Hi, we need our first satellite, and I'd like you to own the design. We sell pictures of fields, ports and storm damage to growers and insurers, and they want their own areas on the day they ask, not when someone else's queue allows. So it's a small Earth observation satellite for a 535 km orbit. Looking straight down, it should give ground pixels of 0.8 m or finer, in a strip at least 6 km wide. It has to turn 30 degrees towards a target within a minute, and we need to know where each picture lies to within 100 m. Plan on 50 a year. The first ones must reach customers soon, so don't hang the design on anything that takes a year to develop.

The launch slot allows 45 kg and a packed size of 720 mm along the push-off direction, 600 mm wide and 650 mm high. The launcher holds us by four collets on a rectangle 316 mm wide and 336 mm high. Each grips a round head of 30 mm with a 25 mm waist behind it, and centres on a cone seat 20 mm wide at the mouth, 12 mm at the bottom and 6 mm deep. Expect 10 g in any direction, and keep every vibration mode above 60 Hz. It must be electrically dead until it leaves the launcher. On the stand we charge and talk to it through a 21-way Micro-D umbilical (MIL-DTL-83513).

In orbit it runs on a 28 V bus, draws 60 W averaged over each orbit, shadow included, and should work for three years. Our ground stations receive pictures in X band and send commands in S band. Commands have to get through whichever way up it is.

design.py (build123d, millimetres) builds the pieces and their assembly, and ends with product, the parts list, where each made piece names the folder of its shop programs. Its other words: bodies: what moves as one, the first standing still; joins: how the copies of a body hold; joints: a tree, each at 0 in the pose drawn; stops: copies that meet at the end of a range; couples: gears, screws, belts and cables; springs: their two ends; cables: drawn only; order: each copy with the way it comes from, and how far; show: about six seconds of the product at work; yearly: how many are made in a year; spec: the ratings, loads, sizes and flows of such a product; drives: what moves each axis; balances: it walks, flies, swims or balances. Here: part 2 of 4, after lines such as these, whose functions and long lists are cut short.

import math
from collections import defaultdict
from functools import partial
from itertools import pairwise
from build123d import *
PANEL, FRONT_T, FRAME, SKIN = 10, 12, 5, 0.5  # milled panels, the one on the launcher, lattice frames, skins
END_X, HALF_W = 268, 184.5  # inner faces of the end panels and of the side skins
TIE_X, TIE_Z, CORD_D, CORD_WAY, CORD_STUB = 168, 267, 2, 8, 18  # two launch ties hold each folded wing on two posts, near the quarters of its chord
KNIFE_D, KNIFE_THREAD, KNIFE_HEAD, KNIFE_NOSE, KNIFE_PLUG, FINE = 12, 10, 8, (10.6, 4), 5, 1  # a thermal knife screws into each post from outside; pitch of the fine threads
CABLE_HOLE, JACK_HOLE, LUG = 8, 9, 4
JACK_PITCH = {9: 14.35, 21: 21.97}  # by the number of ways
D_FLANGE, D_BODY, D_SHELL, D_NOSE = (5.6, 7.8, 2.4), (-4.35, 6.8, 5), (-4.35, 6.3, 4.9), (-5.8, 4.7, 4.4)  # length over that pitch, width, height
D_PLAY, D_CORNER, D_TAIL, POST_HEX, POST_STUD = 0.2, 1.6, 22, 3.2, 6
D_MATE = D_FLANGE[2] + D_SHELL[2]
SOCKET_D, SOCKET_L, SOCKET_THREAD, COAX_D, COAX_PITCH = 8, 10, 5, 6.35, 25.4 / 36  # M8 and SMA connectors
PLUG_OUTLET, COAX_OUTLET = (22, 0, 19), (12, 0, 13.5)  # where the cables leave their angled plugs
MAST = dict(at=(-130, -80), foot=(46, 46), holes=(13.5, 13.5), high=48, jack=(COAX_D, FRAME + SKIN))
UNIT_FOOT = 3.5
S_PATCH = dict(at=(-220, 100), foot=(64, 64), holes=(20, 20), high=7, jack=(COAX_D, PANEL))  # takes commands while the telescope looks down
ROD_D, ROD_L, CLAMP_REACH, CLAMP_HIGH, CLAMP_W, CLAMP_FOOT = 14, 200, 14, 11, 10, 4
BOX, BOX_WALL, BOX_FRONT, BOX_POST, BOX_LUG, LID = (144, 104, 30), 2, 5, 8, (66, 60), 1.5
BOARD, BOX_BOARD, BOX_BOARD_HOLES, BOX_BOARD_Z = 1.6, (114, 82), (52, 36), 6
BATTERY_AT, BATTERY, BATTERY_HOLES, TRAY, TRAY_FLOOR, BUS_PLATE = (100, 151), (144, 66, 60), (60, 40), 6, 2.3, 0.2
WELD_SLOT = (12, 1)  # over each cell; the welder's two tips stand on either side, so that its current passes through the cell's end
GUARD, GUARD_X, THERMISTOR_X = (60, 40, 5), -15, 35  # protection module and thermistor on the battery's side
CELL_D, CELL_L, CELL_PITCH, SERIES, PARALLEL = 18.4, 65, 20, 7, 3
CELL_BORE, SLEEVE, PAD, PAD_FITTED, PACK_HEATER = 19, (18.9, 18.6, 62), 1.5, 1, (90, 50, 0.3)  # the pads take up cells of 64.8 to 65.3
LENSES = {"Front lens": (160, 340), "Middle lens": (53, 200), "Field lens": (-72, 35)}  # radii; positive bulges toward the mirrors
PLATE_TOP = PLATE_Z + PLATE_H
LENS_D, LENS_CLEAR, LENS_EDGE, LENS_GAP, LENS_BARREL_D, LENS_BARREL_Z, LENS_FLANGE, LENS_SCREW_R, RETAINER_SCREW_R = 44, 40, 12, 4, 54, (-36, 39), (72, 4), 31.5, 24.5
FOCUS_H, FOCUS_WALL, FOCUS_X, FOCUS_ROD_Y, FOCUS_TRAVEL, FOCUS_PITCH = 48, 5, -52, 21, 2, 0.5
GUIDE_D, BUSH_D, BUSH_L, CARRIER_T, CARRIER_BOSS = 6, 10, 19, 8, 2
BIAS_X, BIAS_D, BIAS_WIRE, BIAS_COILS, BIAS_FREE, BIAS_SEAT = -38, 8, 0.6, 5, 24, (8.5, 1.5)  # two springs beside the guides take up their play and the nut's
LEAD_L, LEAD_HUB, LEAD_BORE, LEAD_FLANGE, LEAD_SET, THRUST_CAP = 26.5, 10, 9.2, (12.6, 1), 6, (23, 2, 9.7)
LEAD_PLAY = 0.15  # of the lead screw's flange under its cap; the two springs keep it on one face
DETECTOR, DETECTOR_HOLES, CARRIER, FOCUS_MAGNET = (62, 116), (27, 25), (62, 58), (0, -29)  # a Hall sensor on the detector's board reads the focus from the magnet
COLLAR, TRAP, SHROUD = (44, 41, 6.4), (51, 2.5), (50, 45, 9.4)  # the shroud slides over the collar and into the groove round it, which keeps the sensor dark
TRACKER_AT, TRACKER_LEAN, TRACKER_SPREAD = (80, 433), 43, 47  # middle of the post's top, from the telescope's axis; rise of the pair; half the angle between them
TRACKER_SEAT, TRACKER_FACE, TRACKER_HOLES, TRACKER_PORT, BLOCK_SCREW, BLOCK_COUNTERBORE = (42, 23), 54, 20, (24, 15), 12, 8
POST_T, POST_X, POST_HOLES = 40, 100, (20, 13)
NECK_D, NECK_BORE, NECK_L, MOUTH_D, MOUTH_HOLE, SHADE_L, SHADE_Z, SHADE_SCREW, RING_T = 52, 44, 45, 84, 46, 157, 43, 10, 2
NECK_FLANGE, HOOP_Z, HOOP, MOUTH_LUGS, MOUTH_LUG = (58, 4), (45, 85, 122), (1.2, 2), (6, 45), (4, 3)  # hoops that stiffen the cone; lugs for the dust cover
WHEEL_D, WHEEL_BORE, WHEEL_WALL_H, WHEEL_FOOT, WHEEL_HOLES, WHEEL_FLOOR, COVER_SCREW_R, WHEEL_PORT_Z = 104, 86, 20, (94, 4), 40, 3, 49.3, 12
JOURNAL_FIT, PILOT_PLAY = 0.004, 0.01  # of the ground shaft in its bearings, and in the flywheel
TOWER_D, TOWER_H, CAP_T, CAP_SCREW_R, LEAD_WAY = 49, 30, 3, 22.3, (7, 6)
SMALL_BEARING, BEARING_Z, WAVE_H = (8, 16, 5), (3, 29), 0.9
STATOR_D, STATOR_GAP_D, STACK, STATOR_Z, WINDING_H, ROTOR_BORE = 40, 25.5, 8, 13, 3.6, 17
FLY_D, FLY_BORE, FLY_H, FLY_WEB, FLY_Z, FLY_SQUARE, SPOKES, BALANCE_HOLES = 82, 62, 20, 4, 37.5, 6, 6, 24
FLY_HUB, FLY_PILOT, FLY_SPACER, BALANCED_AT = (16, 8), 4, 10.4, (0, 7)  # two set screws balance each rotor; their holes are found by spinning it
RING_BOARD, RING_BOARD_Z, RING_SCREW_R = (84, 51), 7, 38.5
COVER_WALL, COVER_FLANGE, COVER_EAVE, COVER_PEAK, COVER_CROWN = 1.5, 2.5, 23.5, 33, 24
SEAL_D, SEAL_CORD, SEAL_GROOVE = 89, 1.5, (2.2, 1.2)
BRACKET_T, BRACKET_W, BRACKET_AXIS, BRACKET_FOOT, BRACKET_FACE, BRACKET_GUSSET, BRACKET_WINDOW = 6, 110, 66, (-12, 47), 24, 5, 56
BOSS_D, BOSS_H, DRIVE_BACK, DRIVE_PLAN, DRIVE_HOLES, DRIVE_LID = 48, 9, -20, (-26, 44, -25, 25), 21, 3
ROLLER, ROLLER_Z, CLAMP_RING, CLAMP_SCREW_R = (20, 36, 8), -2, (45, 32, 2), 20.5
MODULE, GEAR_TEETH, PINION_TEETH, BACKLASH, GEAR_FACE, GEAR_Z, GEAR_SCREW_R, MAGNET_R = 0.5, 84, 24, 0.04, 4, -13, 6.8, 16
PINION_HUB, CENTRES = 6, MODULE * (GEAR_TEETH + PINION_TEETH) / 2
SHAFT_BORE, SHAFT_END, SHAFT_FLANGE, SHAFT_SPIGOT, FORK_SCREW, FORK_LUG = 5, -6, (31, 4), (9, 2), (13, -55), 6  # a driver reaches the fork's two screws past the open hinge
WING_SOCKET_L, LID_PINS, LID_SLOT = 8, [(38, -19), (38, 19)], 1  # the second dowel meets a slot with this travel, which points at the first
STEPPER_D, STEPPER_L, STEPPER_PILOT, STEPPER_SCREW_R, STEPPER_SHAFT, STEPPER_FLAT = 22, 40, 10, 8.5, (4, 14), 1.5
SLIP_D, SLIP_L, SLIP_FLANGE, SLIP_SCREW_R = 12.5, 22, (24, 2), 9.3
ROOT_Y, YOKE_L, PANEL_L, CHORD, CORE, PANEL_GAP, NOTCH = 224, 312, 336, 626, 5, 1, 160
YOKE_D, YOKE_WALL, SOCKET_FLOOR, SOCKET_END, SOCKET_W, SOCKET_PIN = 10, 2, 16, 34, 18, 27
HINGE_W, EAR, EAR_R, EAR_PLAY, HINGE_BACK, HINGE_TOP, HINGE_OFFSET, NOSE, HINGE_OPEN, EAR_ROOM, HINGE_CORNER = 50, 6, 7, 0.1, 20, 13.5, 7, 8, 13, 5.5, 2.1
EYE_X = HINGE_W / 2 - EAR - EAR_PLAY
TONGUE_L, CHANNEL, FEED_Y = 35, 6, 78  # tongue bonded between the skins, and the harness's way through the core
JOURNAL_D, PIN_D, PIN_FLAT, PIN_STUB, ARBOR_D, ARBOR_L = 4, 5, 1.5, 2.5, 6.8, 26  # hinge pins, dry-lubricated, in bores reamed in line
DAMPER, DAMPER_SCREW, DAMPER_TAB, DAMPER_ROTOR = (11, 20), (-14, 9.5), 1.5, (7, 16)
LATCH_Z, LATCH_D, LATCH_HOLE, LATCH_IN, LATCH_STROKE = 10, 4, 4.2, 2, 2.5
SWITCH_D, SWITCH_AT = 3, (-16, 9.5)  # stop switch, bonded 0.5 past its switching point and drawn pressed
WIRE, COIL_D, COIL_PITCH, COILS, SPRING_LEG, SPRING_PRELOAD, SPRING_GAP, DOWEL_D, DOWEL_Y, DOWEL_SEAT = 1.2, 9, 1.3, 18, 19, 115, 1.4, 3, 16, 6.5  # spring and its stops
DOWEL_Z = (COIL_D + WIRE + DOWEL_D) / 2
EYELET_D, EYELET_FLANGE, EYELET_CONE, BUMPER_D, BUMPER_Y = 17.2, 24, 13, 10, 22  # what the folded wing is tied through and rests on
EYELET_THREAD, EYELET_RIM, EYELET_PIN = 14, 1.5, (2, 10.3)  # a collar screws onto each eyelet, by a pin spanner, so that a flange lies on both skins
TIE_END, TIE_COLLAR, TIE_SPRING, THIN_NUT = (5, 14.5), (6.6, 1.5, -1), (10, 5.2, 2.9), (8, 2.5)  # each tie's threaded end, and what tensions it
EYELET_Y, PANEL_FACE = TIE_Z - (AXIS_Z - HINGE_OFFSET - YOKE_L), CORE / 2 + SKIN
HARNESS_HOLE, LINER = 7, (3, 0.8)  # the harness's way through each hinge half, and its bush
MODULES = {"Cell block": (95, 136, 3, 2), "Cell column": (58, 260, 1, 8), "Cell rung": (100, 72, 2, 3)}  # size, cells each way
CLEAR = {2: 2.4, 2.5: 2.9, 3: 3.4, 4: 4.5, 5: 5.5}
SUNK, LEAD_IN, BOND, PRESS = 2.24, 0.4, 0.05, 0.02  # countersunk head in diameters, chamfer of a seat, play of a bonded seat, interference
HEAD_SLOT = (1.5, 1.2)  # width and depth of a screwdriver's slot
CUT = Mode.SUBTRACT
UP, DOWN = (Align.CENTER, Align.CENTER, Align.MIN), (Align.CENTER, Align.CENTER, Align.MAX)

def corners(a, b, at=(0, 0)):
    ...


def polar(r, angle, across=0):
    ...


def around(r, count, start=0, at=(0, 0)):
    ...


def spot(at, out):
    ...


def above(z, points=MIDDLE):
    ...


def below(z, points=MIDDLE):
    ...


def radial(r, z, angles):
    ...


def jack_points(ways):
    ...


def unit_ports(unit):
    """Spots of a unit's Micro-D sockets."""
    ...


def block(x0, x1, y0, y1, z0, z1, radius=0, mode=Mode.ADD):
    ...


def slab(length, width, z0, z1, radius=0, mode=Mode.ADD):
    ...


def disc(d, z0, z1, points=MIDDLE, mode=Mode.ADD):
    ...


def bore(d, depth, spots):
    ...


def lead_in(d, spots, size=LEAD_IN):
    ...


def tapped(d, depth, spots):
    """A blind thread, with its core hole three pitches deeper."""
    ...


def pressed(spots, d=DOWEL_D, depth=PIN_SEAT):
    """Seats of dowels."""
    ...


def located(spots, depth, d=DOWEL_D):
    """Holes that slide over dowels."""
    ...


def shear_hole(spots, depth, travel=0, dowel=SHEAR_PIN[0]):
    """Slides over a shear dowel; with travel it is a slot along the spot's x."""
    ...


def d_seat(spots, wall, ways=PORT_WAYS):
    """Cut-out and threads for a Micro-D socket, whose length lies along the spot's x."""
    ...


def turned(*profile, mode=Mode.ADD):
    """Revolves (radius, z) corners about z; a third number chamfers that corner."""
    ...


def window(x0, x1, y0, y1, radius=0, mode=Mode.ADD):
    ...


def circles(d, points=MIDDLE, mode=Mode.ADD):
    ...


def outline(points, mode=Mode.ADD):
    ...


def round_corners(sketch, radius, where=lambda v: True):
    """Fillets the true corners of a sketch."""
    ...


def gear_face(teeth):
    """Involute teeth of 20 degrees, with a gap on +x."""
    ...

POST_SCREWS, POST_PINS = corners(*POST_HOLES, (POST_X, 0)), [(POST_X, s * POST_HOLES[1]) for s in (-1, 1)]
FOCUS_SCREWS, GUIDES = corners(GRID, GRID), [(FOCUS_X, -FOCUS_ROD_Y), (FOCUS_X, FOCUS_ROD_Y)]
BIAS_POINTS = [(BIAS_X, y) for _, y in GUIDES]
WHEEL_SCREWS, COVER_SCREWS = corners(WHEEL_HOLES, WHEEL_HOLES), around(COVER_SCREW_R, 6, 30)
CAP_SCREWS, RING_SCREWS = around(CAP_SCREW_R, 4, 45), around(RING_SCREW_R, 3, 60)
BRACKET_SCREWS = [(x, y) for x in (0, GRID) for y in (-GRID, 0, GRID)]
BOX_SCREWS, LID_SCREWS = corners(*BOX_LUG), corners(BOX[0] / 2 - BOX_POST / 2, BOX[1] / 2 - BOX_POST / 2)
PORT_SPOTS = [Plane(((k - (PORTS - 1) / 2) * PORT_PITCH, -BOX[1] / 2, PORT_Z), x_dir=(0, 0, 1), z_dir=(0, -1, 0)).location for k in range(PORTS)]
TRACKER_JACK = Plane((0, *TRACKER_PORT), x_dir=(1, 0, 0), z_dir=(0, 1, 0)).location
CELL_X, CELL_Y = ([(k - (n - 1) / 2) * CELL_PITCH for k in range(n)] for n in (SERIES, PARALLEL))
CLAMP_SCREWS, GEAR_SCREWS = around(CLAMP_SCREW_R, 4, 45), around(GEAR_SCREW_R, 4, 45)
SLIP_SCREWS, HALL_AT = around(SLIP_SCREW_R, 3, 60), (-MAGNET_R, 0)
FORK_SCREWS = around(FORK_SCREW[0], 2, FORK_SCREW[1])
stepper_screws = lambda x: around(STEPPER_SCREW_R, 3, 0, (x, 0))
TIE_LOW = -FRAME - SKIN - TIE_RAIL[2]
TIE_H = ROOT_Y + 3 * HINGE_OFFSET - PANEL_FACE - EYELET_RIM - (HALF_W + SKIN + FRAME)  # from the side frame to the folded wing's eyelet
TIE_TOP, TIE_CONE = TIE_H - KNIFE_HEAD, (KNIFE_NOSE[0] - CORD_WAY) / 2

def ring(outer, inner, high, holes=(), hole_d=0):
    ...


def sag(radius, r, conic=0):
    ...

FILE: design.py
def make_sensor_shroud():
    return ring(*SHROUD)


def slot_head(top, d):
    slab(HEAD_SLOT[0], d + 2, top - HEAD_SLOT[1], top, mode=CUT)


def make_guide_rod():
    """Its head and the housing's roof end the carrier's travel."""
    r, free = GUIDE_D / 2 - 0.02, BUSH_L + 2 * FOCUS_TRAVEL
    with BuildPart() as rod:
        turned((0, -7), (2, -7, 0.5), (2, -1.2), (1.5, -1.2), (1.5, 0), (r, 0, 0.3), (r, free), (4.5, free), (4.5, free + 3, 0.3), (0, free + 3))
        slot_head(free + 3, 9)
    return rod.part


def make_guide_bush():
    with BuildPart() as bush:
        turned((GUIDE_D / 2, 0, 0.3), (BUSH_D / 2 - BOND, 0, LEAD_IN), (BUSH_D / 2 - BOND, BUSH_L, LEAD_IN), (GUIDE_D / 2, BUSH_L, 0.3))
    return bush.part


def make_lead_nut():
    """Threaded M6 x 0.5."""
    with BuildPart() as nut:
        turned((3, 0), (BUSH_D / 2 - BOND, 0, LEAD_IN), (BUSH_D / 2 - BOND, CARRIER_T), (6.5, CARRIER_T), (6.5, CARRIER_T + 1.5), (3, CARRIER_T + 1.5))
    return nut.part


def make_lead_screw():
    """Threaded M6 x 0.5; its hub sits on the stepper's shaft, and its flange keeps the thrust off the gearbox."""
    flange, thick = LEAD_FLANGE
    with BuildPart() as screw:
        turned((STEPPER_SHAFT[0] / 2, 0, 0.3), (flange / 2, 0), (flange / 2, thick), (4.75, thick), (4.75, LEAD_HUB, 0.3), (2.6, LEAD_HUB), (2.6, LEAD_HUB + 1), (3, LEAD_HUB + 1),
               (3, LEAD_L, LEAD_IN), (0, LEAD_L), (0, LEAD_BORE), (STEPPER_SHAFT[0] / 2, LEAD_BORE))
        bore(3, 4, radial(4.75, LEAD_SET, [0]))
    return screw.part


def make_thrust_cap():
    """Traps the lead screw's flange on the housing's roof."""
    with BuildPart() as cap:
        add(ring(THRUST_CAP[0], THRUST_CAP[2], THRUST_CAP[1], stepper_screws(0), CLEAR[2]))
        bore(LEAD_FLANGE[0] + 0.2, LEAD_FLANGE[1] + LEAD_PLAY, below(0))
    return cap.part


def make_focus_carrier():
    length, width = CARRIER
    with BuildPart() as carrier:
        block(FOCUS_X - 11, length / 2 + 1, -width / 2 - 1, width / 2 + 1, 0, CARRIER_T, 6)
        disc(7, -CARRIER_BOSS, 0, corners(*DETECTOR_HOLES))
        slab(length - 20, width - 16, 2, CARRIER_T, 6, CUT)
        disc(2.5, -CARRIER_BOSS, CARRIER_T, corners(*DETECTOR_HOLES), CUT)
        bore(BUSH_D, CARRIER_T, above(CARRIER_T, [*GUIDES, (FOCUS_X, 0)]))
        lead_in(BUSH_D, above(CARRIER_T, [*GUIDES, (FOCUS_X, 0)]))
        bore(*BIAS_SEAT, below(0, BIAS_POINTS))
    return carrier.part


CARRIER_Z = FOCUS_H + FOCUS_TRAVEL + BUSH_L - CARRIER_T
BIAS_L = CARRIER_Z - FOCUS_H + 2 * BIAS_SEAT[1]


def make_focus_spring():
    return ring(BIAS_D, BIAS_D - 2 * BIAS_WIRE, BIAS_L)


def bare_board(size, holes, hole_d):
    with BuildPart() as board:
        slab(*size, 0, BOARD, 2)
        disc(hole_d, 0, BOARD, corners(*holes), CUT)
    return board.part


def make_detector_board():
    return bare_board(DETECTOR, DETECTOR_HOLES, 2.7)


# Star trackers
POST_TOP = Pos(TRACKER_AT[0], 0, TRACKER_AT[1] - PLATE_TOP) * Rot(0, 90 - TRACKER_LEAN, 0)
BLOCK_SCREWS, BLOCK_PINS = [(-BLOCK_SCREW, 0), (BLOCK_SCREW, 0)], [(0, -BLOCK_SCREW), (0, BLOCK_SCREW)]
TRACKER_SEATS = [Pos(0, s * TRACKER_SEAT[0], TRACKER_SEAT[1]) * Rot(-s * TRACKER_SPREAD, 0, 0) for s in (1, -1)]
SHADE_SCREW_ANGLES = (180, 270)


def make_tracker_post():
    low, high, back = ((POST_TOP * Pos(x, 0, z)).position for x, z in ((22, 0), (-22, 0), (-22, -8)))
    toe = POST_X + POST_HOLES[0] + 8
    with BuildPart() as post:
        with BuildSketch(Plane.XZ):
            outline([(back.X, 0), (toe, 0), (toe, 18), (low.X, low.Z), (high.X, high.Z), (back.X, back.Z)])
            circles(26, [(TRACKER_AT[0] + 3, 34)], CUT)
        extrude(amount=POST_T / 2, both=True)
        tapped(4, 10, [POST_TOP * s for s in above(0, BLOCK_SCREWS)] + below(0, POST_SCREWS))
        pressed([POST_TOP * s for s in above(0, BLOCK_PINS)])
        located(below(0, POST_PINS), 5)
    return post.part


def make_tracker_block():
    low, high = ((TRACKER_SEATS[0] * Pos(0, s * TRACKER_FACE / 2, 0)).position for s in (1, -1))
    half = [(low.Y, 0), (low.Y, low.Z), (high.Y, high.Z)]
    with BuildPart() as wedge:
        with BuildSketch(Plane.YZ):
            outline([*half, *((-y, z) for y, z in reversed(half))])
            circles(22, [(-21, 16), (21, 16)], CUT)
        extrude(amount=TRACKER_FACE / 2, both=True)
        bore(CLEAR[4], high.Z, above(high.Z, BLOCK_SCREWS))
        bore(BLOCK_COUNTERBORE, high.Z - 8, above(high.Z, BLOCK_SCREWS))
        located(below(0, BLOCK_PINS), 5)
        tapped(3, 6, [seat * s for seat in TRACKER_SEATS for s in above(0, corners(TRACKER_HOLES, TRACKER_HOLES))])
    return wedge.part


def make_tracker_baffle():
    neck, mouth, wall, (flange, thick), (proud, wide), (reach, high) = NECK_D / 2, MOUTH_D / 2, 2, NECK_FLANGE, HOOP, MOUTH_LUG
    cone = lambda z: neck + (mouth - neck) * max(z - NECK_L, 0) / (SHADE_L - 2 * RING_T - NECK_L)
    hoops = [corner for z in HOOP_Z for corner in ((cone(z - 3), z - 3), (cone(z) + proud, z), (cone(z) + proud, z + wide), (cone(z + wide), z + wide))]
    with BuildSketch() as rim:
        circles(MOUTH_D)
        with PolarLocations(mouth, *MOUTH_LUGS):
            Rectangle(4 * reach, 6)
        round_corners(rim, 3.2, lambda v: Vector(v).length < mouth + 1)
    with BuildPart() as baffle:
        turned((NECK_BORE / 2, 0, LEAD_IN), (flange / 2, 0), (flange / 2, thick), (neck, thick), *hoops, (cone(SHADE_L - 3 * high), SHADE_L - 3 * high), (mouth + reach, SHADE_L - high),
               (mouth + reach, SHADE_L), (mouth - 1.2, SHADE_L), (mouth - 1.2, SHADE_L - RING_T), (mouth - wall - 0.5, SHADE_L - RING_T), (NECK_BORE / 2, NECK_L - 8))
        extrude(rim.sketch, SHADE_L, mode=Mode.INTERSECT)
        tapped(2, high, above(SHADE_L, around(mouth + 1.4, *MOUTH_LUGS)))
        bore(CLEAR[3], 5, radial(neck, SHADE_SCREW, SHADE_SCREW_ANGLES))
    return baffle.part


def make_baffle_ring():
    with BuildPart() as vane:
        turned((MOUTH_HOLE / 2 + 1.5, 0), (MOUTH_D / 2 - 1.2 - BOND, 0, 0.3), (MOUTH_D / 2 - 1.2 - BOND, RING_T), (MOUTH_HOLE / 2, RING_T), (MOUTH_HOLE / 2, RING_T - 0.5))
    return vane.part


# Reaction wheels

def make_wheel_base():
    (side, foot), seat = WHEEL_FOOT, SMALL_BEARING[1] + BOND / 2
    with BuildSketch() as trough:
        circles(WHEEL_BORE)
        circles(TOWER_D, mode=CUT)
    with BuildSketch() as floor:
        add(trough.sketch)
        with PolarLocations(RING_SCREW_R + 5, 3, 60):
            SlotCenterToCenter(10, 7, mode=CUT)
        round_corners(floor, 3.2)
    with BuildPart() as base:
        with BuildSketch() as plan:
            window(-side / 2, side / 2, -side / 2, side / 2, 7)
            circles(WHEEL_D)
            round_corners(plan, 8)
        extrude(amount=foot)
        disc(WHEEL_D, foot, WHEEL_WALL_H)
        block(WHEEL_D / 2 - 1, WHEEL_D, -WHEEL_D / 2, WHEEL_D / 2, 0, WHEEL_WALL_H, mode=CUT)  # seat of the socket
        disc(TOWER_D, foot, TOWER_H)
        extrude(Pos(0, 0, RING_BOARD_Z) * trough.sketch, TOWER_H, mode=CUT)
        extrude(Pos(0, 0, WHEEL_FLOOR) * floor.sketch, TOWER_H, mode=CUT)
        extrude(Pos(0, 0, WHEEL_WALL_H) * (Face(Wire.make_circle((SEAL_D + SEAL_CORD + SEAL_GROOVE[0]) / 2)) - Face(Wire.make_circle((SEAL_D + SEAL_CORD - SEAL_GROOVE[0]) / 2))), -SEAL_GROOVE[1], mode=CUT)
        disc(STATOR_D + BOND, STATOR_Z, TOWER_H, mode=CUT)
        disc(STATOR_D - 2, BEARING_Z[0] + SMALL_BEARING[2] + 0.5, TOWER_H, mode=CUT)
        disc(seat, BEARING_Z[0], TOWER_H, mode=CUT)
        disc(seat - 3, BEARING_Z[0] - 1, TOWER_H, mode=CUT)
        lead_in(STATOR_D + BOND, above(TOWER_H))
        lead_in(seat, above(BEARING_Z[0] + SMALL_BEARING[2] + 0.5))
        slab(TOWER_D + 2, LEAD_WAY[0], TOWER_H - LEAD_WAY[1], TOWER_H, mode=CUT)  # ways for the motor's leads
        disc(CLEAR[4], 0, foot, WHEEL_SCREWS, CUT)
        tapped(2.5, 7, above(WHEEL_WALL_H, COVER_SCREWS))
        tapped(2, 6.5, above(TOWER_H, CAP_SCREWS))
        tapped(2, 4.2, above(RING_BOARD_Z, RING_SCREWS))
        bore(SOCKET_D, 9, radial(WHEEL_D / 2 - 1, WHEEL_PORT_Z, [0]))
    return base.part


def make_wheel_cap():
    """The upper bearing slides in it, under the wave washer."""
    seat, roof = (SMALL_BEARING[1] + BOND / 2) / 2, BEARING_Z[1] + SMALL_BEARING[2] + WAVE_H - TOWER_H
    with BuildPart() as cap:
        turned((seat, -2, LEAD_IN), (STATOR_D / 2, -2, LEAD_IN), (STATOR_D / 2, 0), (TOWER_D / 2, 0), (TOWER_D / 2, CAP_T, 0.3), (seat + 3, CAP_T), (seat + 3, roof + 1.5, 0.5),
               (seat - 2, roof + 1.5), (seat - 2, roof), (seat, roof))
        disc(CLEAR[2], 0, CAP_T, CAP_SCREWS, CUT)
    return cap.part


def make_wheel_shaft():
    (low, high), r, rotor, top = BEARING_Z, (SMALL_BEARING[0] + JOURNAL_FIT) / 2, (ROTOR_BORE - 0.03) / 2, FLY_Z + FLY_HUB[1]
    shoulder, pilot, wide = low + SMALL_BEARING[2], (SMALL_BEARING[0] - PILOT_PLAY) / 2, SMALL_BEARING[2]
    with BuildPart() as shaft:
        turned((0, low), (r, low, 0.3), (r, shoulder), (r + 1, shoulder), (r + 1, STATOR_Z - 3.5), (rotor + 1.5, STATOR_Z - 3.5), (rotor + 1.5, STATOR_Z - 2), (rotor, STATOR_Z - 2),
               (rotor, STATOR_Z + STACK + 2, 0.3), (r + 1, STATOR_Z + STACK + 2), (r + 1, high), (r, high), (r, high + wide), (pilot, high + wide + 0.5), (pilot, top - 1.6, 0.3), (2.3, top - 1.6),
               (2.3, top - 0.2), (3, top - 0.2), (3, top + 6, 0.6), (0, top + 6))
        with BuildSketch(Plane.XY.offset(FLY_Z + FLY_PILOT)):  # the square that drives the flywheel
            Circle(r + 1)
            Rectangle(FLY_SQUARE + 0.1, FLY_SQUARE + 0.1, mode=CUT)
        extrude(amount=FLY_HUB[1] - FLY_PILOT - 1.6, mode=CUT)
    return shaft.part


def make_wheel_spacer():
    """Seats the flywheel on the upper bearing's inner ring."""
    return ring(FLY_SPACER, SMALL_BEARING[0] + BOND, FLY_Z - BEARING_Z[1] - SMALL_BEARING[2])


BALANCE_POINTS = around((FLY_D + FLY_BORE) / 4, BALANCE_HOLES)


def make_flywheel():
    """z = 0 is the underside of the web. Its round bore centres it, and is cut in one chucking with the rim; the square only drives."""
    with BuildSketch() as openings:
        circles(FLY_BORE - 2)
        circles(22, mode=CUT)
        with PolarLocations(FLY_BORE / 4, SPOKES):
            Rectangle(FLY_BORE / 2, 5, mode=CUT)
        round_corners(openings, 3.2)
    with BuildPart() as wheel:
        turned((0, 0), (FLY_BORE / 2, 0), (FLY_BORE / 2, FLY_WEB - FLY_H, 0.5), (FLY_D / 2, FLY_WEB - FLY_H, 0.5), (FLY_D / 2, FLY_WEB, 0.5), (0, FLY_WEB))
        disc(FLY_HUB[0], FLY_WEB, FLY_HUB[1])
        extrude(openings.sketch, FLY_WEB, mode=CUT)
        bore(SMALL_BEARING[0], FLY_PILOT + 0.5, below(0))
        slab(FLY_SQUARE + 0.2, FLY_SQUARE + 0.2, 0, FLY_HUB[1], mode=CUT)
        tapped(3, 4, above(FLY_WEB, BALANCE_POINTS))
    return wheel.part


def make_wheel_cover():
    r, wall, eave, peak, crown = WHEEL_BORE / 2, COVER_WALL, COVER_EAVE, COVER_PEAK, COVER_CROWN / 2
    with BuildPart() as cover:
        turned((r, 0, 0.3), (WHEEL_D / 2, 0), (WHEEL_D / 2, COVER_FLANGE, 0.3), (r + wall, COVER_FLANGE), (r + wall, eave + wall), (crown, peak + wall), (0, peak + wall), (0, peak), (crown, peak), (r, eave))
        disc(CLEAR[2.5], 0, COVER_FLANGE, COVER_SCREWS, CUT)
    return cover.part


def make_wheel_board():
    return ring(*RING_BOARD, BOARD, RING_SCREWS, 2.2)


def make_wheel_bracket():
    """The wheel sits on the face of the upright, between the foot's two rows of screws; two gussets keep its first mode far above the wheel's top speed."""
    (heel, toe), face, t, top, between = BRACKET_FOOT, BRACKET_FACE, BRACKET_T, BRACKET_AXIS + WHEEL_D / 2, BRACKET_W / 2 - BRACKET_GUSSET
    with BuildPart() as bracket:
        with BuildSketch(Plane.XZ):
            outline([(heel, 0), (toe, 0), (toe, t), (face, t), (face, top), (face - t - 2, top), (heel, 3 * t)])
        extrude(amount=BRACKET_W / 2, both=True)
        with BuildSketch(Plane.YZ.offset(heel)):
            window(-between, between, t, 2 * top, 6.2)
        extrude(amount=face - t - heel, mode=CUT)
        disc(CLEAR[4], 0, t, BRACKET_SCREWS, CUT)
        bore(4, t, [BRACKET_SEAT * s for s in above(0, WHEEL_SCREWS)])
        bore(BRACKET_WINDOW, t, [BRACKET_SEAT])
    return bracket.part


BRACKET_SEAT = Plane((BRACKET_FACE, 0, BRACKET_AXIS), x_dir=(0, 0, 1), z_dir=(1, 0, 0)).location


def make_rod_clamp():
    """Its screw stands on the origin; the rod lies along y."""
    r = ROD_D / 2 + 2.5
    with BuildPart() as clamp:
        with BuildSketch(Plane.XZ) as section:
            window(-6, CLAMP_REACH, 0, CLAMP_FOOT)
            window(CLAMP_REACH - r, CLAMP_REACH + r, 0, CLAMP_HIGH)
            circles(2 * r, [(CLAMP_REACH, CLAMP_HIGH)])
            round_corners(section, 1.6, lambda v: abs(v.X - CLAMP_REACH + r) + abs(v.Y - CLAMP_FOOT) < 0.1)
            circles(ROD_D + 2 * BOND, [(CLAMP_REACH, CLAMP_HIGH)], CUT)
        extrude(amount=CLAMP_W / 2, both=True)
        disc(CLEAR[3], 0, CLAMP_FOOT, mode=CUT)
    return clamp.part


# Avionics and battery

def make_avionics_box():
    length, width, high = BOX
    with BuildPart() as box:
        slab(length, width, 0, high, 3)
        with BuildSketch() as foot:
            window(-length / 2, length / 2, -width / 2, width / 2, 3)
            for s in (-1, 1):
                window(*sorted((s * (BOX_LUG[0] - 6), s * length / 2)), -BOX_LUG[1] - 6, BOX_LUG[1] + 6)
            round_corners(foot, 3.2)
        extrude(amount=LUG)
        with BuildSketch(Plane.XY.offset(BOX_WALL)) as room:
            window(BOX_WALL - length / 2, length / 2 - BOX_WALL, BOX_FRONT - width / 2, width / 2 - BOX_WALL)
            for x, y in corners(length / 2, width / 2):
                window(x - BOX_POST, x + BOX_POST, y - BOX_POST - 1, y + BOX_POST + 4, 0, CUT)
            round_corners(room, 3.2, lambda v: abs(v.X) > length / 2 - BOX_POST + 1 or not BOX_FRONT + 1 - width / 2 < v.Y < width / 2 - BOX_WALL - 1)
        extrude(amount=high, mode=CUT)
        disc(7, BOX_WALL, BOX_BOARD_Z, corners(*BOX_BOARD_HOLES))
        disc(3, 0, BOX_BOARD_Z, corners(*BOX_BOARD_HOLES), CUT)
        disc(CLEAR[4], 0, LUG, BOX_SCREWS, CUT)
        tapped(3, 8, above(high, LID_SCREWS))
        d_seat(PORT_SPOTS, BOX_FRONT)
    return box.part


def make_box_lid():
    with BuildPart() as lid:
        slab(*BOX[:2], 0, LID, 3)
        disc(CLEAR[3], 0, LID, LID_SCREWS, CUT)
    return lid.part


def make_power_board():
    return bare_board(BOX_BOARD, BOX_BOARD_HOLES, 3.2)


def make_computer_board():
    return bare_board(BOX_BOARD, BOX_BOARD_HOLES, 3.2)


def make_drive_board():
    return bare_board(BOX_BOARD, BOX_BOARD_HOLES, 3.2)


def battery_body(high):
    (length, width, _), (a, b) = BATTERY, BATTERY_HOLES
    with BuildSketch() as plan:
        window(-length / 2, length / 2, -width / 2, width / 2)
        for s in (-1, 1):
            window(*sorted((s * (a - 7), s * length / 2)), -b - 7, b + 7)
        round_corners(plan, 6.5)
        circles(CLEAR[4], corners(a, b), CUT)
    extrude(plan.sketch, high)


def make_battery_block():
    """Spreads the cells' heat; its hard anodising and a sleeve round each cell insulate them."""
    with BuildPart() as spreader:
        battery_body(BATTERY[2])
        disc(CELL_BORE, 0, BATTERY[2], [(x, y) for x in CELL_X for y in CELL_Y], CUT)
    return spreader.part


def make_battery_tray():
    with BuildPart() as tray:
        battery_body(TRAY)
        slab(SERIES * CELL_PITCH + 1, PARALLEL * CELL_PITCH + 1, TRAY_FLOOR, TRAY, 5.5, CUT)
        block(-BATTERY[0], CELL_X[0], -3.5, 3.5, TRAY_FLOOR, TRAY, mode=CUT)  # way for the lead
    return tray.part


def make_battery_pad():
    with BuildPart() as pad:
        slab(SERIES * CELL_PITCH - 2, PARALLEL * CELL_PITCH - 2, 0, PAD, 5)
    return pad.part


def bus_plate(columns):
    with BuildPart() as plate:
        with BuildSketch():
            RectangleRounded(columns * CELL_PITCH - 2, PARALLEL * CELL_PITCH - 2, 5)
            with GridLocations(CELL_PITCH, CELL_PITCH, columns, PARALLEL):
                SlotOverall(*WELD_SLOT, mode=CUT)
        extrude(amount=BUS_PLATE)
    return plate.part


def make_bus_plate():
    return bus_plate(2)


def make_end_plate():
    return bus_plate(1)


# Wing drive: z points outward from the side frame's outer face
DRIVE_FACE = -FRAME - SKIN
FLANGE_Z = ROOT_Y - HINGE_BACK - HALF_W + DRIVE_FACE

def make_drive_housing():
    seat, lip = ROLLER[1], ROLLER_Z + ROLLER[2]
    with BuildPart() as housing:
        block(*DRIVE_PLAN, DRIVE_BACK, DRIVE_FACE, 3)
        turned((0, DRIVE_FACE), (BOSS_D / 2, DRIVE_FACE), (BOSS_D / 2, BOSS_H, 1), (0, BOSS_H))
        with BuildSketch(Plane.XY.offset(DRIVE_BACK)) as room:
            circles(CLAMP_RING[0] + 0.4)
            circles(STEPPER_D + 2, [(CENTRES, 0)])
            round_corners(room, 4)
        extrude(amount=12.5, mode=CUT)
        disc(CLAMP_RING[0] + 0.4, DRIVE_BACK, ROLLER_Z + 0.1, mode=CUT)
        disc(seat, ROLLER_Z, lip, mode=CUT)
        lead_in(seat, below(ROLLER_Z + 0.1))
        disc(CLAMP_RING[1], lip, BOSS_H, mode=CUT)
        disc(3, DRIVE_BACK, DRIVE_FACE, corners(DRIVE_HOLES, DRIVE_HOLES), CUT)
        tapped(2, 5, below(ROLLER_Z + 0.1, CLAMP_SCREWS))
        pressed(below(DRIVE_BACK, LID_PINS), depth=10 - DRIVE_LID)
    return housing.part


def make_drive_lid():
    """Its two dowels, in a hole and a slot, and the stepper's pilot fix the gears' centres."""
    with BuildPart() as lid:
        block(*DRIVE_PLAN, 0, DRIVE_LID, 3)
        disc(CLEAR[3], 0, DRIVE_LID, corners(DRIVE_HOLES, DRIVE_HOLES), CUT)
        for at, travel in zip(above(DRIVE_LID, LID_PINS), (0, LID_SLOT)):
            shear_hole([at * Rot(0, 0, 90)], DRIVE_LID, travel, DOWEL_D)
        located(above(DRIVE_LID, [(CENTRES, 0)]), DRIVE_LID, STEPPER_PILOT)
        disc(CLEAR[2], 0, DRIVE_LID, stepper_screws(CENTRES), CUT)
        disc(SLIP_D + 0.1, 0, DRIVE_LID, mode=CUT)
        disc(2, 0, DRIVE_LID, SLIP_SCREWS, CUT)
        disc(4 + 2 * BOND, 0, DRIVE_LID, [HALL_AT], CUT)
    return lid.part


def make_bearing_clamp():
    return ring(*CLAMP_RING, CLAMP_SCREWS, CLEAR[2])


def make_drive_shaft():
    r, (flange, thick), shoulder, spigot, tip = ROLLER[0] / 2, SHAFT_FLANGE, ROLLER_Z + ROLLER[2], SHAFT_SPIGOT[0] / 2 - 0.02, FLANGE_Z + SHAFT_SPIGOT[1]
    with BuildPart() as shaft:
        turned((SHAFT_BORE / 2, SHAFT_END), (r, SHAFT_END, LEAD_IN), (r, shoulder), (r + 1.3, shoulder), (r + 1.3, FLANGE_Z - thick), (flange / 2, FLANGE_Z - thick), (flange / 2, FLANGE_Z, 0.3),
               (spigot, FLANGE_Z), (spigot, tip, 0.3), (SHAFT_BORE / 2, tip))
        bore(HARNESS_HOLE, WING_SOCKET_L, above(tip))
        bore(3, thick, above(FLANGE_Z, FORK_SCREWS))
        tapped(2.5, 6, below(SHAFT_END, GEAR_SCREWS))
    return shaft.part


def make_drive_gear():
    """Its hub clamps the bearing's inner ring."""
    seat = ROLLER[0] / 2 + 0.02
    with BuildPart() as gear:
        extrude(Pos(0, 0, GEAR_Z) * gear_face(GEAR_TEETH), GEAR_FACE)
        turned((0, GEAR_Z + GEAR_FACE), (seat + 2.5, GEAR_Z + GEAR_FACE), (seat + 2.5, ROLLER_Z), (seat, ROLLER_Z, 0.3), (seat, SHAFT_END - 0.3), (0, SHAFT_END - 0.3))
        disc(CHANNEL, GEAR_Z, ROLLER_Z, mode=CUT)
        disc(CLEAR[2.5], GEAR_Z, SHAFT_END, GEAR_SCREWS, CUT)
        bore(3 + BOND, 2, below(GEAR_Z, [(MAGNET_R, 0)]))
    return gear.part


def make_pinion():
    with BuildPart() as pinion:
        extrude(Pos(0, 0, PINION_HUB) * gear_face(PINION_TEETH), GEAR_FACE + 1)
        disc(10, 0, PINION_HUB)
        disc(STEPPER_SHAFT[0], 0, PINION_HUB + GEAR_FACE + 1, mode=CUT)
        lead_in(STEPPER_SHAFT[0], below(0), 0.3)
        bore(3, 4, radial(5, 3, [0]))
    return pinion.part


# Hinges: the axis is x, the fork lies toward -y and the eye toward +y, which folds down

def ear_section(way, top):
    """Round below the axis and square above it, running back to the base."""
    with BuildSketch(Plane.YZ) as section:
        tips = [(way * HINGE_BACK, 0), (-way * NOSE, EAR_R / 2)]
        touch = [polar(EAR_R, math.degrees(math.atan2(z, y) - math.copysign(math.acos(EAR_R / math.hypot(y, z)), y))) for y, z in tips]
        outline([tips[0], (way * HINGE_BACK, top), (-way * NOSE, top), tips[1], touch[1], touch[0]])
        circles(2 * EAR_R)
    return section.sketch


def ears(way, outer, top):
    for s in (-1, 1):
        extrude(Pos(s * (outer - EAR / 2), 0, 0) * ear_section(way, top), EAR / 2, dir=(1, 0, 0), both=True)


def along_x(x, y, z):
    return [spot((x, y, z), (math.copysign(1, x), 0, 0))]


def along_y(y, way, x=0, z=HINGE_OFFSET):
    return [spot((x, y, z), (0, way, 0))]


def under_ear(x):
    return [spot((x, 0, -EAR_R), (0, 0, -1))]


def fork_body():
    half = HINGE_W / 2
    block(-half, half, -HINGE_BACK, 0, 0, HINGE_TOP)
    slab(2 * (half - EAR), 2 * NOSE, 0, HINGE_TOP, HINGE_CORNER, CUT)
    slab(25, 2 * HINGE_OPEN, 0, HINGE_TOP, HINGE_CORNER, CUT)
    for s in (-1, 1):  # room for the eye's ears when folded
        block(*sorted((s * 12.5, s * (half - EAR))), -HINGE_BACK, 0, 0, EAR_ROOM, mode=CUT)
    ears(-1, half, HINGE_TOP + 1.5)
    bore(PIN_D, EAR, along_x(half, 0, 0) + along_x(-half, 0, 0))
    bore(3, EAR_R, under_ear(EAR / 2 - half))
    tapped(3, 5.5, along_x(half, *DAMPER_SCREW))
    bore(6, EAR, along_x(half, 0, LATCH_Z))
    bore(DOWEL_D - PRESS, EAR - 1, along_x(-half, -DOWEL_Y, DOWEL_Z))


def eye_body():
    block(-EYE_X, EYE_X, 0, HINGE_BACK, 0, HINGE_TOP)
    slab(2 * (EYE_X - EAR), 2 * HINGE_OPEN, 0, HINGE_TOP, HINGE_CORNER, CUT)
    ears(1, EYE_X, HINGE_TOP)
    with BuildSketch() as ramp:  # dry-lubricated; pushes the latch back as the hinge opens
        for s in (-1, 1):
            outline([(s * EYE_X, -3.5), (s * (EYE_X - LATCH_IN - 0.3), -NOSE), (s * EYE_X, -NOSE)])
    extrude(ramp.sketch, HINGE_TOP, both=True, mode=CUT)
    bore(JOURNAL_D, EAR, along_x(EYE_X, 0, 0) + along_x(-EYE_X, 0, 0))
    bore(3, EAR_R, under_ear(EYE_X - EAR / 2))
    bore(LATCH_HOLE, EAR, along_x(EYE_X, 0, LATCH_Z))
    bore(DOWEL_D - PRESS, DOWEL_SEAT, along_x(-EYE_X, DOWEL_Y, DOWEL_Z))


def tongue(way):
    with BuildSketch(Plane.XY.offset(HINGE_OFFSET - CORE / 2)) as plan:
        window(-EYE_X, EYE_X, *sorted((way * HINGE_BACK, way * (HINGE_BACK + TONGUE_L))))
        with Locations((0, way * (HINGE_BACK + TONGUE_L))):
            SlotOverall(2 * TONGUE_L - 2, CHANNEL + 1, rotation=90, mode=CUT)
    extrude(plan.sketch, CORE)
    bore(CLEAR[4], HINGE_BACK - HINGE_OPEN + 4, along_y(way * HINGE_OPEN, -way))
    bore(HARNESS_HOLE, LINER[0], along_y(way * HINGE_OPEN, -way))
    with Locations(*along_y(way * (HINGE_OPEN + LINER[0]), -way)):  # the drill's point
        Cone(0.5, HARNESS_HOLE / 2, 0.3 * (HARNESS_HOLE - 1), align=DOWN, mode=CUT)


def socket(way):
    block(-SOCKET_W / 2, SOCKET_W / 2, *sorted((way * HINGE_BACK, way * SOCKET_END)), 0, HINGE_TOP)
    bore(YOKE_D + BOND, SOCKET_END - SOCKET_FLOOR, along_y(way * SOCKET_END, way))
    lead_in(YOKE_D + BOND, along_y(way * SOCKET_END, way))
    bore(HARNESS_HOLE, SOCKET_END - HINGE_OPEN, along_y(way * SOCKET_END, way))
    bore(DOWEL_D - PRESS, SOCKET_W / 2 - 2, along_x(SOCKET_W / 2, way * SOCKET_PIN, HINGE_OFFSET))


def switch_hole():
    bore(SWITCH_D + 2 * BOND, HINGE_BACK - NOSE, along_y(-HINGE_BACK, -1, *SWITCH_AT))


FORK_SPOTS = [along_y(FORK_LUG - HINGE_BACK, 1, x, HINGE_OFFSET - y)[0] for x, y in FORK_SCREWS]


def make_root_fork():
    """Carries the wing's plug, which mates as the fork goes onto the drive shaft's spigot."""
    with BuildPart() as fork:
        fork_body()
        block(-12, 12, -HINGE_BACK, FORK_LUG - HINGE_BACK, -HINGE_BACK + 1, 0)
        block(3, 12, -HINGE_BACK, FORK_LUG - HINGE_BACK, HINGE_TOP, 20.5)
        block(-8, 8, -HINGE_BACK, 0, -HINGE_BACK + 1, -HINGE_OPEN - 1)  # the folded yoke rests on this lug
        bore(HARNESS_HOLE, HINGE_BACK - HINGE_OPEN, along_y(-HINGE_BACK, -1))
        bore(SHAFT_SPIGOT[0], SHAFT_SPIGOT[1] + 0.5, along_y(-HINGE_BACK, -1))
        bore(CLEAR[3], FORK_LUG, FORK_SPOTS)
        switch_hole()
    return fork.part


def make_yoke_eye():
    with BuildPart() as eye:
        eye_body()
        socket(1)
    return eye.part


def make_yoke_fork():
    with BuildPart() as fork:
        fork_body()
        socket(-1)
        switch_hole()
    return fork.part


def make_panel_eye():
    with BuildPart() as eye:
        eye_body()
        tongue(1)
    return eye.part


def make_panel_fork():
    with BuildPart() as fork:
        fork_body()
        tongue(-1)
        for s in (-1, 1):  # the room for the ears runs out in the tongue
            block(*sorted((s * 12.5, s * HINGE_W / 2)), -HINGE_BACK - 6, -HINGE_BACK, 0, EAR_ROOM, 2.6, CUT)
            block(*sorted((s * 12.5, s * (HINGE_W / 2 - EAR))), -HINGE_BACK - 3, -HINGE_BACK, 0, EAR_ROOM, mode=CUT)
    return fork.part


def make_hinge_pin():
    """Fixed in the eye by its flat, it runs in the fork, whose outer face is z = 0; its slot turns the damper."""
    seat, journal, shoulder = JOURNAL_D / 2 - 0.01, PIN_D / 2 - 0.02, -EAR - EAR_PLAY
    with BuildPart() as pin:
        turned((0, -2 * EAR), (seat, -2 * EAR, 0.3), (seat, shoulder), (journal, shoulder, 0.2), (journal, PIN_STUB, 0.3), (0, PIN_STUB))
        block(PIN_FLAT, PIN_D, -PIN_D, PIN_D, -2 * EAR, shoulder - 0.5, mode=CUT)
        slot_head(PIN_STUB, PIN_D)
    return pin.part


def make_spring_pin():
    """Fixed in the fork, whose outer face is z = 0; its journal runs in the eye."""
    seat, journal = PIN_D / 2 - 0.01, JOURNAL_D / 2 - 0.02
    with BuildPart() as pin:
        turned((0, -2 * EAR), (journal, -2 * EAR, LEAD_IN), (journal, 0.1 - EAR), (seat, 0.6 - EAR), (seat, 0), (ARBOR_D / 2, 0), (ARBOR_D / 2, ARBOR_L), (4.75, ARBOR_L),
               (4.75, ARBOR_L + 2.5, 0.3), (0, ARBOR_L + 2.5))
    return pin.part


def make_hinge_spring():
    """Wound about z; both legs leave the coil at +x."""
    r, long = COIL_D / 2, COILS * COIL_PITCH
    with BuildPart() as spring:
        turned((r - WIRE / 2, -WIRE / 2), (r + WIRE / 2, -WIRE / 2), (r + WIRE / 2, long + WIRE / 2), (r - WIRE / 2, long + WIRE / 2))
        with Locations(spot((r, 0, 0), (0, -1, 0)), spot((r, 0, long), (0, 1, 0))):
            Cylinder(WIRE / 2 - 0.001, SPRING_LEG, align=UP)
    return spring.part


def make_yoke_tube():
    long, pin = YOKE_L - 2 * SOCKET_FLOOR, SOCKET_PIN - SOCKET_FLOOR
    with BuildPart() as tube:
        add(ring(YOKE_D, YOKE_D - 2 * YOKE_WALL, long))
        bore(DOWEL_D, YOKE_D / 2, radial(YOKE_D / 2, pin, [0]) + radial(YOKE_D / 2, long - pin, [180]))
    return tube.part



def eyelets(inner):
    return [(s * TIE_X, EYELET_Y if inner else PANEL_L - EYELET_Y) for s in (-1, 1)]


def panel_plan(inner):
    """y runs outward from the panel's first hinge."""
    window(-CHORD / 2, CHORD / 2, PANEL_GAP, PANEL_L - PANEL_GAP * inner, 1)
    for y in (0, PANEL_L)[:1 + inner]:
        window(-NOTCH / 2, NOTCH / 2, y - HINGE_BACK, y + HINGE_BACK, 2, CUT)
    circles(EYELET_D, eyelets(inner), CUT)


def panel_skin(inner):
    with BuildPart() as skin:
        with BuildSketch():
            panel_plan(inner)
            circles(CHANNEL, [(0, FEED_Y)], CUT)
        extrude(amount=SKIN)
    return skin.part


def panel_core(inner):
    reach = HINGE_BACK + TONGUE_L + 0.2
    with BuildPart() as core:
        with BuildSketch():
            panel_plan(inner)
            for y in (0, PANEL_L)[:1 + inner]:
                window(-EYE_X - 0.2, EYE_X + 0.2, y - reach, y + reach, 0, CUT)
            window(*((-CHORD, CHANNEL / 2, 0, PANEL_L) if inner else (-CHANNEL / 2, CHANNEL / 2, 0, FEED_Y + CHANNEL)), 0, CUT)
        extrude(amount=CORE / 2, both=True)
    return core.part


def make_inner_skin():
    return panel_skin(True)


def make_inner_back_skin():
    return panel_skin(True)


def make_outer_skin():
    return panel_skin(False)


def make_outer_back_skin():
    return panel_skin(False)


def make_inner_core():
    """Two of these leave a channel between them."""
    return panel_core(True)


def make_outer_core():
    return panel_core(False)


EYELET_END = -2 * PANEL_FACE - EYELET_RIM


def eyelet(*inside):
    """Its flange lies on the panel's back, z = 0, and its thread takes the collar. Folded, release unit, eyelet and eyelet bear on each other, and the tie squeezes no panel."""
    shank = EYELET_THREAD / 2
    with BuildPart() as part:
        turned((shank, EYELET_END, 0.6), (shank, -1.6), (shank - 0.7, -1.6), (shank - 0.7, 0), (EYELET_FLANGE / 2, 0), (EYELET_FLANGE / 2, HINGE_OFFSET - PANEL_FACE, LEAD_IN), *inside)
    return part.part


def make_tie_cone():
    """In the inner panel: a cup for the release unit's nose, a cone for the outer panel, and a bore that the tie's end passes."""
    top, rim, way = HINGE_OFFSET - PANEL_FACE, EYELET_CONE / 2, CORD_WAY / 2
    return eyelet((rim, top), (rim - 1.5, top + 1.5), (way, top + 1.5), (way, EYELET_END, TIE_CONE))


def make_tie_cup():
    """In the outer panel: it keeps the tie's end, between that end's shoulder and its nut, after the cut."""
    top, rim, room, floor, way = HINGE_OFFSET - PANEL_FACE, EYELET_CONE / 2 + 0.1, TIE_COLLAR[0] / 2 + 0.2, TIE_COLLAR[2], TIE_END[0] / 2 + 0.1
    return eyelet((rim, top), (room, top + room - rim), (room, floor), (way, floor), (way, EYELET_END))


def make_tie_collar():
    """Its flange lies on the cells' side; its sleeve seats on the eyelet's flange, z = 0, so that it can't crush the core."""
    sleeve, thread = EYELET_D / 2 - 0.1, EYELET_THREAD / 2
    with BuildPart() as collar:
        turned((thread, 0), (sleeve, 0, LEAD_IN), (sleeve, -2 * PANEL_FACE), (EYELET_FLANGE / 2, -2 * PANEL_FACE), (EYELET_FLANGE / 2, EYELET_END), (thread, EYELET_END))
        bore(EYELET_PIN[0], EYELET_RIM, below(EYELET_END, around(EYELET_PIN[1], 2)))
    return collar.part


# Bought parts

def hexagon(across, z0, z1, mode=Mode.ADD):
    with BuildSketch(Plane.XY.offset(z0)) as plan:
        RegularPolygon(across / 2, 6, major_radius=False)
    extrude(plan.sketch, z1 - z0, mode=mode)


def screw(name):
    """ISO 4762 cap screw, ISO 10642 countersunk screw, ISO 7380 button head or ISO 4026 set screw."""
    standard, size = name.split(" M")
    d, length = map(float, size.split("x"))
    r, tip = d / 2, [(0, -length), (d / 2, -length, 0.1 * d)]
    head, key = {2: (3.8, 1.5), 2.5: (4.5, 2), 3: (5.5, 2.5), 4: (7, 3), 5: (8.5, 4)}[d]
    with BuildPart() as part:
        if standard == "ISO4762":
            turned(*tip, (r, 0), (head / 2, 0), (head / 2, d, 0.08 * d), (0, d))
            hexagon(key, 0.45 * d, d, CUT)
        elif standard == "ISO10642":
            turned(*tip, (r, r - SUNK * r), (SUNK * r, 0), (0, 0))
            hexagon(0.6 * d, -0.45 * d, 0, CUT)
        elif standard == "ISO7380":
            turned(*tip, (r, 0), (0.95 * d, 0), (0.95 * d, 0.1 * d), (0.75 * d, 0.35 * d), (0.45 * d, 0.55 * d), (0, 0.55 * d))
            hexagon(0.6 * d, 0.15 * d, d, CUT)
        else:
            turned(*tip, (r, 0), (0, 0))
            hexagon(r, -r, 0, CUT)
    return part.part


def dowel(length, d=DOWEL_D):
    with BuildPart() as pin:
        turned((0, 0), (d / 2, 0, 0.1 * d), (d / 2, length, 0.1 * d), (0, length))
    return pin.part


def nut(d, across, high):
    with BuildPart() as part:
        hexagon(across, 0, high)
        disc(d, 0, high, mode=CUT)
    return part.part


def jack(d, wall):
    """A unit's own connector, which passes the wall that the unit stands on."""
    disc(d, -wall - 9, 0)
    disc(d - 2.5, -wall - 9, -wall - 4, mode=CUT)


def d_slab(ways, size, z0, radius, mode=Mode.ADD):
    slab(JACK_PITCH[ways] + size[0], size[1], z0, z0 + size[2], radius, mode)


def d_shell(ways, size, z0, play=0, mode=Mode.ADD):
    """The D, whose sides lean 10 degrees."""
    long, wide = (JACK_PITCH[ways] + size[0] + play) / 2, (size[1] + play) / 2
    with BuildSketch(Plane.XY.offset(z0)) as plan:
        Trapezoid(2 * long, 2 * wide, 80)
        fillet(plan.vertices(), D_CORNER)
    extrude(plan.sketch, size[2] + play, mode=mode)


def d_socket(ways, built_in=False):
    """Its flange lies on the wall, z = 0; one that is built into a unit has its jack posts."""
    with BuildPart() as socket:
        d_slab(ways, D_FLANGE, 0, 1)
        d_shell(ways, D_SHELL, D_FLANGE[2])
        d_shell(ways, D_NOSE, D_MATE - D_NOSE[2] - 0.1, 0.1, CUT)
        if built_in:
            disc(POST_HEX + 0.4, D_FLANGE[2], D_MATE, jack_points(ways))
            bore(2, 4, above(D_MATE, jack_points(ways)))
        else:
            d_slab(ways, D_BODY, -D_BODY[2], D_CORNER)
            disc(CLEAR[2], 0, D_FLANGE[2], jack_points(ways), CUT)
    return socket.part


def make_jack_post():
    with BuildPart() as post:
        hexagon(POST_HEX, 0, D_SHELL[2])
        disc(2, -POST_STUD, 0)
        bore(2, 4, above(D_SHELL[2]))
    return post.part


def d_plug(ways, backshell=True):
    """As mated, with its two captive screws; z = 0 is its socket's wall."""
    top = D_MATE + D_FLANGE[2]
    with BuildPart() as plug:
        d_slab(ways, D_FLANGE, D_MATE, 1)
        d_shell(ways, D_NOSE, D_MATE - D_NOSE[2])
        disc(2, D_MATE - 3, D_MATE, jack_points(ways))
        disc(3.2, top, top + 2.5, jack_points(ways))
        if backshell:
            d_slab(ways, (D_BODY[0], D_FLANGE[1], D_TAIL - top), top, 3)
    return plug.part


def footed_unit(unit, radome=0):
    """A closed unit on four lugs."""
    (length, width), (a, b), high = unit["foot"], unit["holes"], unit["high"]
    with BuildPart() as case:
        slab(length, 2 * b - 8, 0, high, unit.get("blend", 1.5) + 1.5)
        fillet(case.edges().group_by(Axis.Z)[-1], unit.get("blend", 1.5))
        for s in (-1, 1):
            block(*sorted((s * (a - 7), s * length / 2)), -width / 2, width / 2, 0, UNIT_FOOT, 3)
        if radome:
            turned((0, high), (radome / 2, high), (radome / 2, high + 1.5, 1), (0, high + 1.5))
        disc(CLEAR[3], 0, UNIT_FOOT, corners(a, b), CUT)
        if "jack" in unit:
            jack(*unit["jack"])
        for at in unit_ports(unit):
            add(at * d_socket(9, True))
        for at in unit.get("coax", ()):
            disc(COAX_D, high, high + 9, [at])
    return case.part


def make_patch_antenna():
    with BuildPart() as patch:
        slab(*S_PATCH["foot"], 0, UNIT_FOOT, 3)
        turned((0, UNIT_FOOT), (24, UNIT_FOOT), (24, S_PATCH["high"], 1), (0, S_PATCH["high"]))
        disc(CLEAR[3], 0, UNIT_FOOT, corners(*S_PATCH["holes"]), CUT)
        jack(*S_PATCH["jack"])
    return patch.part


def make_mast_antenna():
    high = MAST["high"]
    with BuildPart() as mast:
        turned((0, 0), (MAST["foot"][0] / 2, 0), (MAST["foot"][0] / 2, UNIT_FOOT), (15, UNIT_FOOT), (12, 14), (12, high - 10), (15.5, high - 6), (15.5, high, 1.5), (0, high))
        disc(CLEAR[3], 0, UNIT_FOOT, corners(*MAST["holes"]), CUT)
        jack(*MAST["jack"])
    return mast.part


def make_tracker_camera():
    nose = SHADE_Z + SHADE_SCREW + 5
    with BuildPart() as camera:
        slab(50, 50, 0, UNIT_FOOT, 3)
        turned((0, UNIT_FOOT), (23, UNIT_FOOT), (23, SHADE_Z), (NECK_BORE / 2 - 0.03, SHADE_Z), (NECK_BORE / 2 - 0.03, nose, 0.5), (14, nose), (12, nose - 3), (0, nose - 1.5))
        disc(CLEAR[3], 0, UNIT_FOOT, corners(TRACKER_HOLES, TRACKER_HOLES), CUT)
        bore(3, 6, radial(NECK_BORE / 2, SHADE_Z + SHADE_SCREW, SHADE_SCREW_ANGLES))
        block(-11, 11, 0, TRACKER_PORT[0], UNIT_FOOT, TRACKER_PORT[1] + 6)
        add(TRACKER_JACK * d_socket(9, True))
    return camera.part


def make_release_unit():
    """Comes with its tie fitted, and is changed from outside: it screws into the post, its round plug finds the socket there, and its nose seats the folded wing."""
    (nose, way), body, plug, seat = (d / 2 for d in KNIFE_NOSE), (KNIFE_D - FINE) / 2 - 0.1, KNIFE_PLUG / 2, TIE_TOP - KNIFE_THREAD + 2
    with BuildPart() as knife:
        turned((0, -KNIFE_PLUG), (plug, -KNIFE_PLUG, LEAD_IN), (plug, 0), (body, 0, LEAD_IN), (body, seat), (KNIFE_D / 2, seat), (KNIFE_D / 2, TIE_TOP), (nose, TIE_TOP), (nose, TIE_H),
               (nose - TIE_CONE, TIE_H + TIE_CONE), (0, TIE_H + TIE_CONE))
        hexagon(KNIFE_D + 2, TIE_TOP, TIE_H - 3)
        bore(2 * way, 12, above(TIE_H + TIE_CONE))
    return knife.part


def make_release_socket():
    with BuildPart() as part:
        hexagon(KNIFE_D + 2, TIE_LOW - 4, TIE_LOW)
        disc(KNIFE_D, TIE_LOW, TIE_LOW + KNIFE_THREAD - 2)
        disc(KNIFE_D - FINE - 0.2, TIE_LOW, -0.5)
        bore(KNIFE_PLUG + BOND, KNIFE_PLUG, above(-0.5))
        lead_in(KNIFE_PLUG + BOND, above(-0.5))
    return part.part


def make_launch_tie():
    """As it is in orbit: the threaded end, with the stub of the cut cord."""
    (d, long), (collar, thick, floor) = TIE_END, TIE_COLLAR
    with BuildPart() as tie:
        turned((0, -long), (d / 2, -long, 0.5), (d / 2, floor), (collar / 2, floor), (collar / 2, floor + thick), (CORD_D / 2, floor + thick), (CORD_D / 2, CORD_STUB), (0, CORD_STUB))
        hexagon(2.5, -long, 2.5 - long, CUT)
    return tie.part


def make_damper():
    """z = 0 is the fork's outer face."""
    with BuildPart() as case:
        turned((0, 0), (DAMPER[0] / 2, 0), (DAMPER[0] / 2, DAMPER[1], 1.5), (0, DAMPER[1]))
        with BuildSketch():
            SlotCenterPoint(Vector(DAMPER_SCREW) / 2, DAMPER_SCREW, 7)
            circles(CLEAR[3], [DAMPER_SCREW], CUT)
        extrude(amount=DAMPER_TAB)
        disc(PIN_D + 0.2, 0, PIN_STUB + 0.1, mode=CUT)
        disc(DAMPER_ROTOR[0] + 0.06, PIN_STUB + 0.07, DAMPER_ROTOR[1] + 0.03, mode=CUT)
    return case.part


def make_damper_rotor():
    with BuildPart() as rotor:
        disc(DAMPER_ROTOR[0], PIN_STUB + 0.1, DAMPER_ROTOR[1])
        slab(HEAD_SLOT[0] - 0.04, PIN_D - 0.4, PIN_STUB - HEAD_SLOT[1], PIN_STUB + 0.1)
    return rotor.part


def plain(d, z0, z1):
    with BuildPart() as part:
        turned((0, z0), (d / 2, z0, 0.05 * d), (d / 2, z1, 0.05 * d), (0, z1))
    return part.part


def make_socket():
    with BuildPart() as part:
        disc(SOCKET_D, -SOCKET_THREAD, 9)
        disc(SOCKET_D - 2, -SOCKET_L, -SOCKET_THREAD)
        hexagon(SOCKET_D + 3, 0, 2.5)
        disc(SOCKET_D - 2.5, 4, 9, mode=CUT)
    return part.part


def make_plug():
    """Angled and moulded on; its cable leaves along +x."""
    r, (reach, _, high) = SOCKET_D / 2, PLUG_OUTLET
    with BuildPart() as part:
        turned((r, 2.5), (r + 1, 2.5, 0.4), (r + 1, 11, 0.4), (r + 0.5, 11), (r + 0.5, high + r + 0.5, 1), (0, high + r + 0.5), (0, 9), (r, 9))
        with Locations(spot(PLUG_OUTLET, (1, 0, 0))):
            Cylinder(r - 0.5, reach, align=DOWN)
    return part.part


def make_coax_plug():
    """Angled; its cable leaves along +x."""
    with BuildPart() as plug:
        hexagon(8, 2.5, 10)
        slab(7, 7, 10, 17)
        with Locations(spot(COAX_OUTLET, (1, 0, 0))):
            Cylinder(2.25, COAX_OUTLET[0], align=DOWN)
        disc(COAX_D, 2.5, 9, mode=CUT)
    return plug.part


def make_wing_socket():
    """Its face is z = 0."""
    with BuildPart() as part:
        disc(HARNESS_HOLE - 2 * BOND, -WING_SOCKET_L, 0)
        bore(5, 3.5, above(0))
        lead_in(5, above(0), 0.3)
    return part.part


def make_wing_plug():
    with BuildPart() as part:
        disc(HARNESS_HOLE - 2 * BOND, 0, HINGE_BACK - HINGE_OPEN - SHAFT_SPIGOT[1])
        turned((0, -3.3), (2.47, -3.3, 0.3), (2.47, 0), (0, 0))
    return part.part


def make_cell():
    with BuildPart() as cell:
        turned((0, 0), (CELL_D / 2, 0, LEAD_IN), (CELL_D / 2, CELL_L - 1.2, LEAD_IN), (3.3, CELL_L - 1.2), (3.3, CELL_L), (0, CELL_L))
    return cell.part


def make_battery_protection():
    with BuildPart() as module:
        slab(*GUARD[:2], 0, GUARD[2], 2)
    return module.part


def make_battery_heater():
    with BuildPart() as foil:
        slab(*PACK_HEATER[:2], 0, PACK_HEATER[2], 3)
    return foil.part


def cell_module(name):
    """Solar cells with cropped corners on an insulating film."""
    length, width, across, along = MODULES[name]
    with BuildPart() as module:
        slab(length, width, 0, 0.2)
        with BuildSketch(Plane.XY.offset(0.2)) as cells:
            with GridLocations(length / across, width / along, across, along):
                Rectangle(length / across - 0.8, width / along - 0.8)
            chamfer(cells.vertices(), 3)
        extrude(amount=0.3)
    return module.part


def corrector_lens(name):
    """Its flat rim stands on z = 0."""
    r, clear = LENS_D / 2 - 0.03, LENS_CLEAR / 2 - 1
    low, high = ((0, z - sag(radius, clear)) for z, radius in zip((0, LENS_EDGE), LENSES[name]))
    with BuildPart() as lens:
        with BuildSketch(Plane.XZ):
            with BuildLine():
                TangentArc(high, (clear, LENS_EDGE), tangent=(1, 0))
                Polyline((clear, LENS_EDGE), (r, LENS_EDGE), (r, 0), (clear, 0))
                TangentArc(low, (clear, 0), tangent=(1, 0))
                Line(low, high)
            make_face()
        revolve(axis=Axis.Z)
    return lens.part


SENSOR = (30, 26, 2.6)
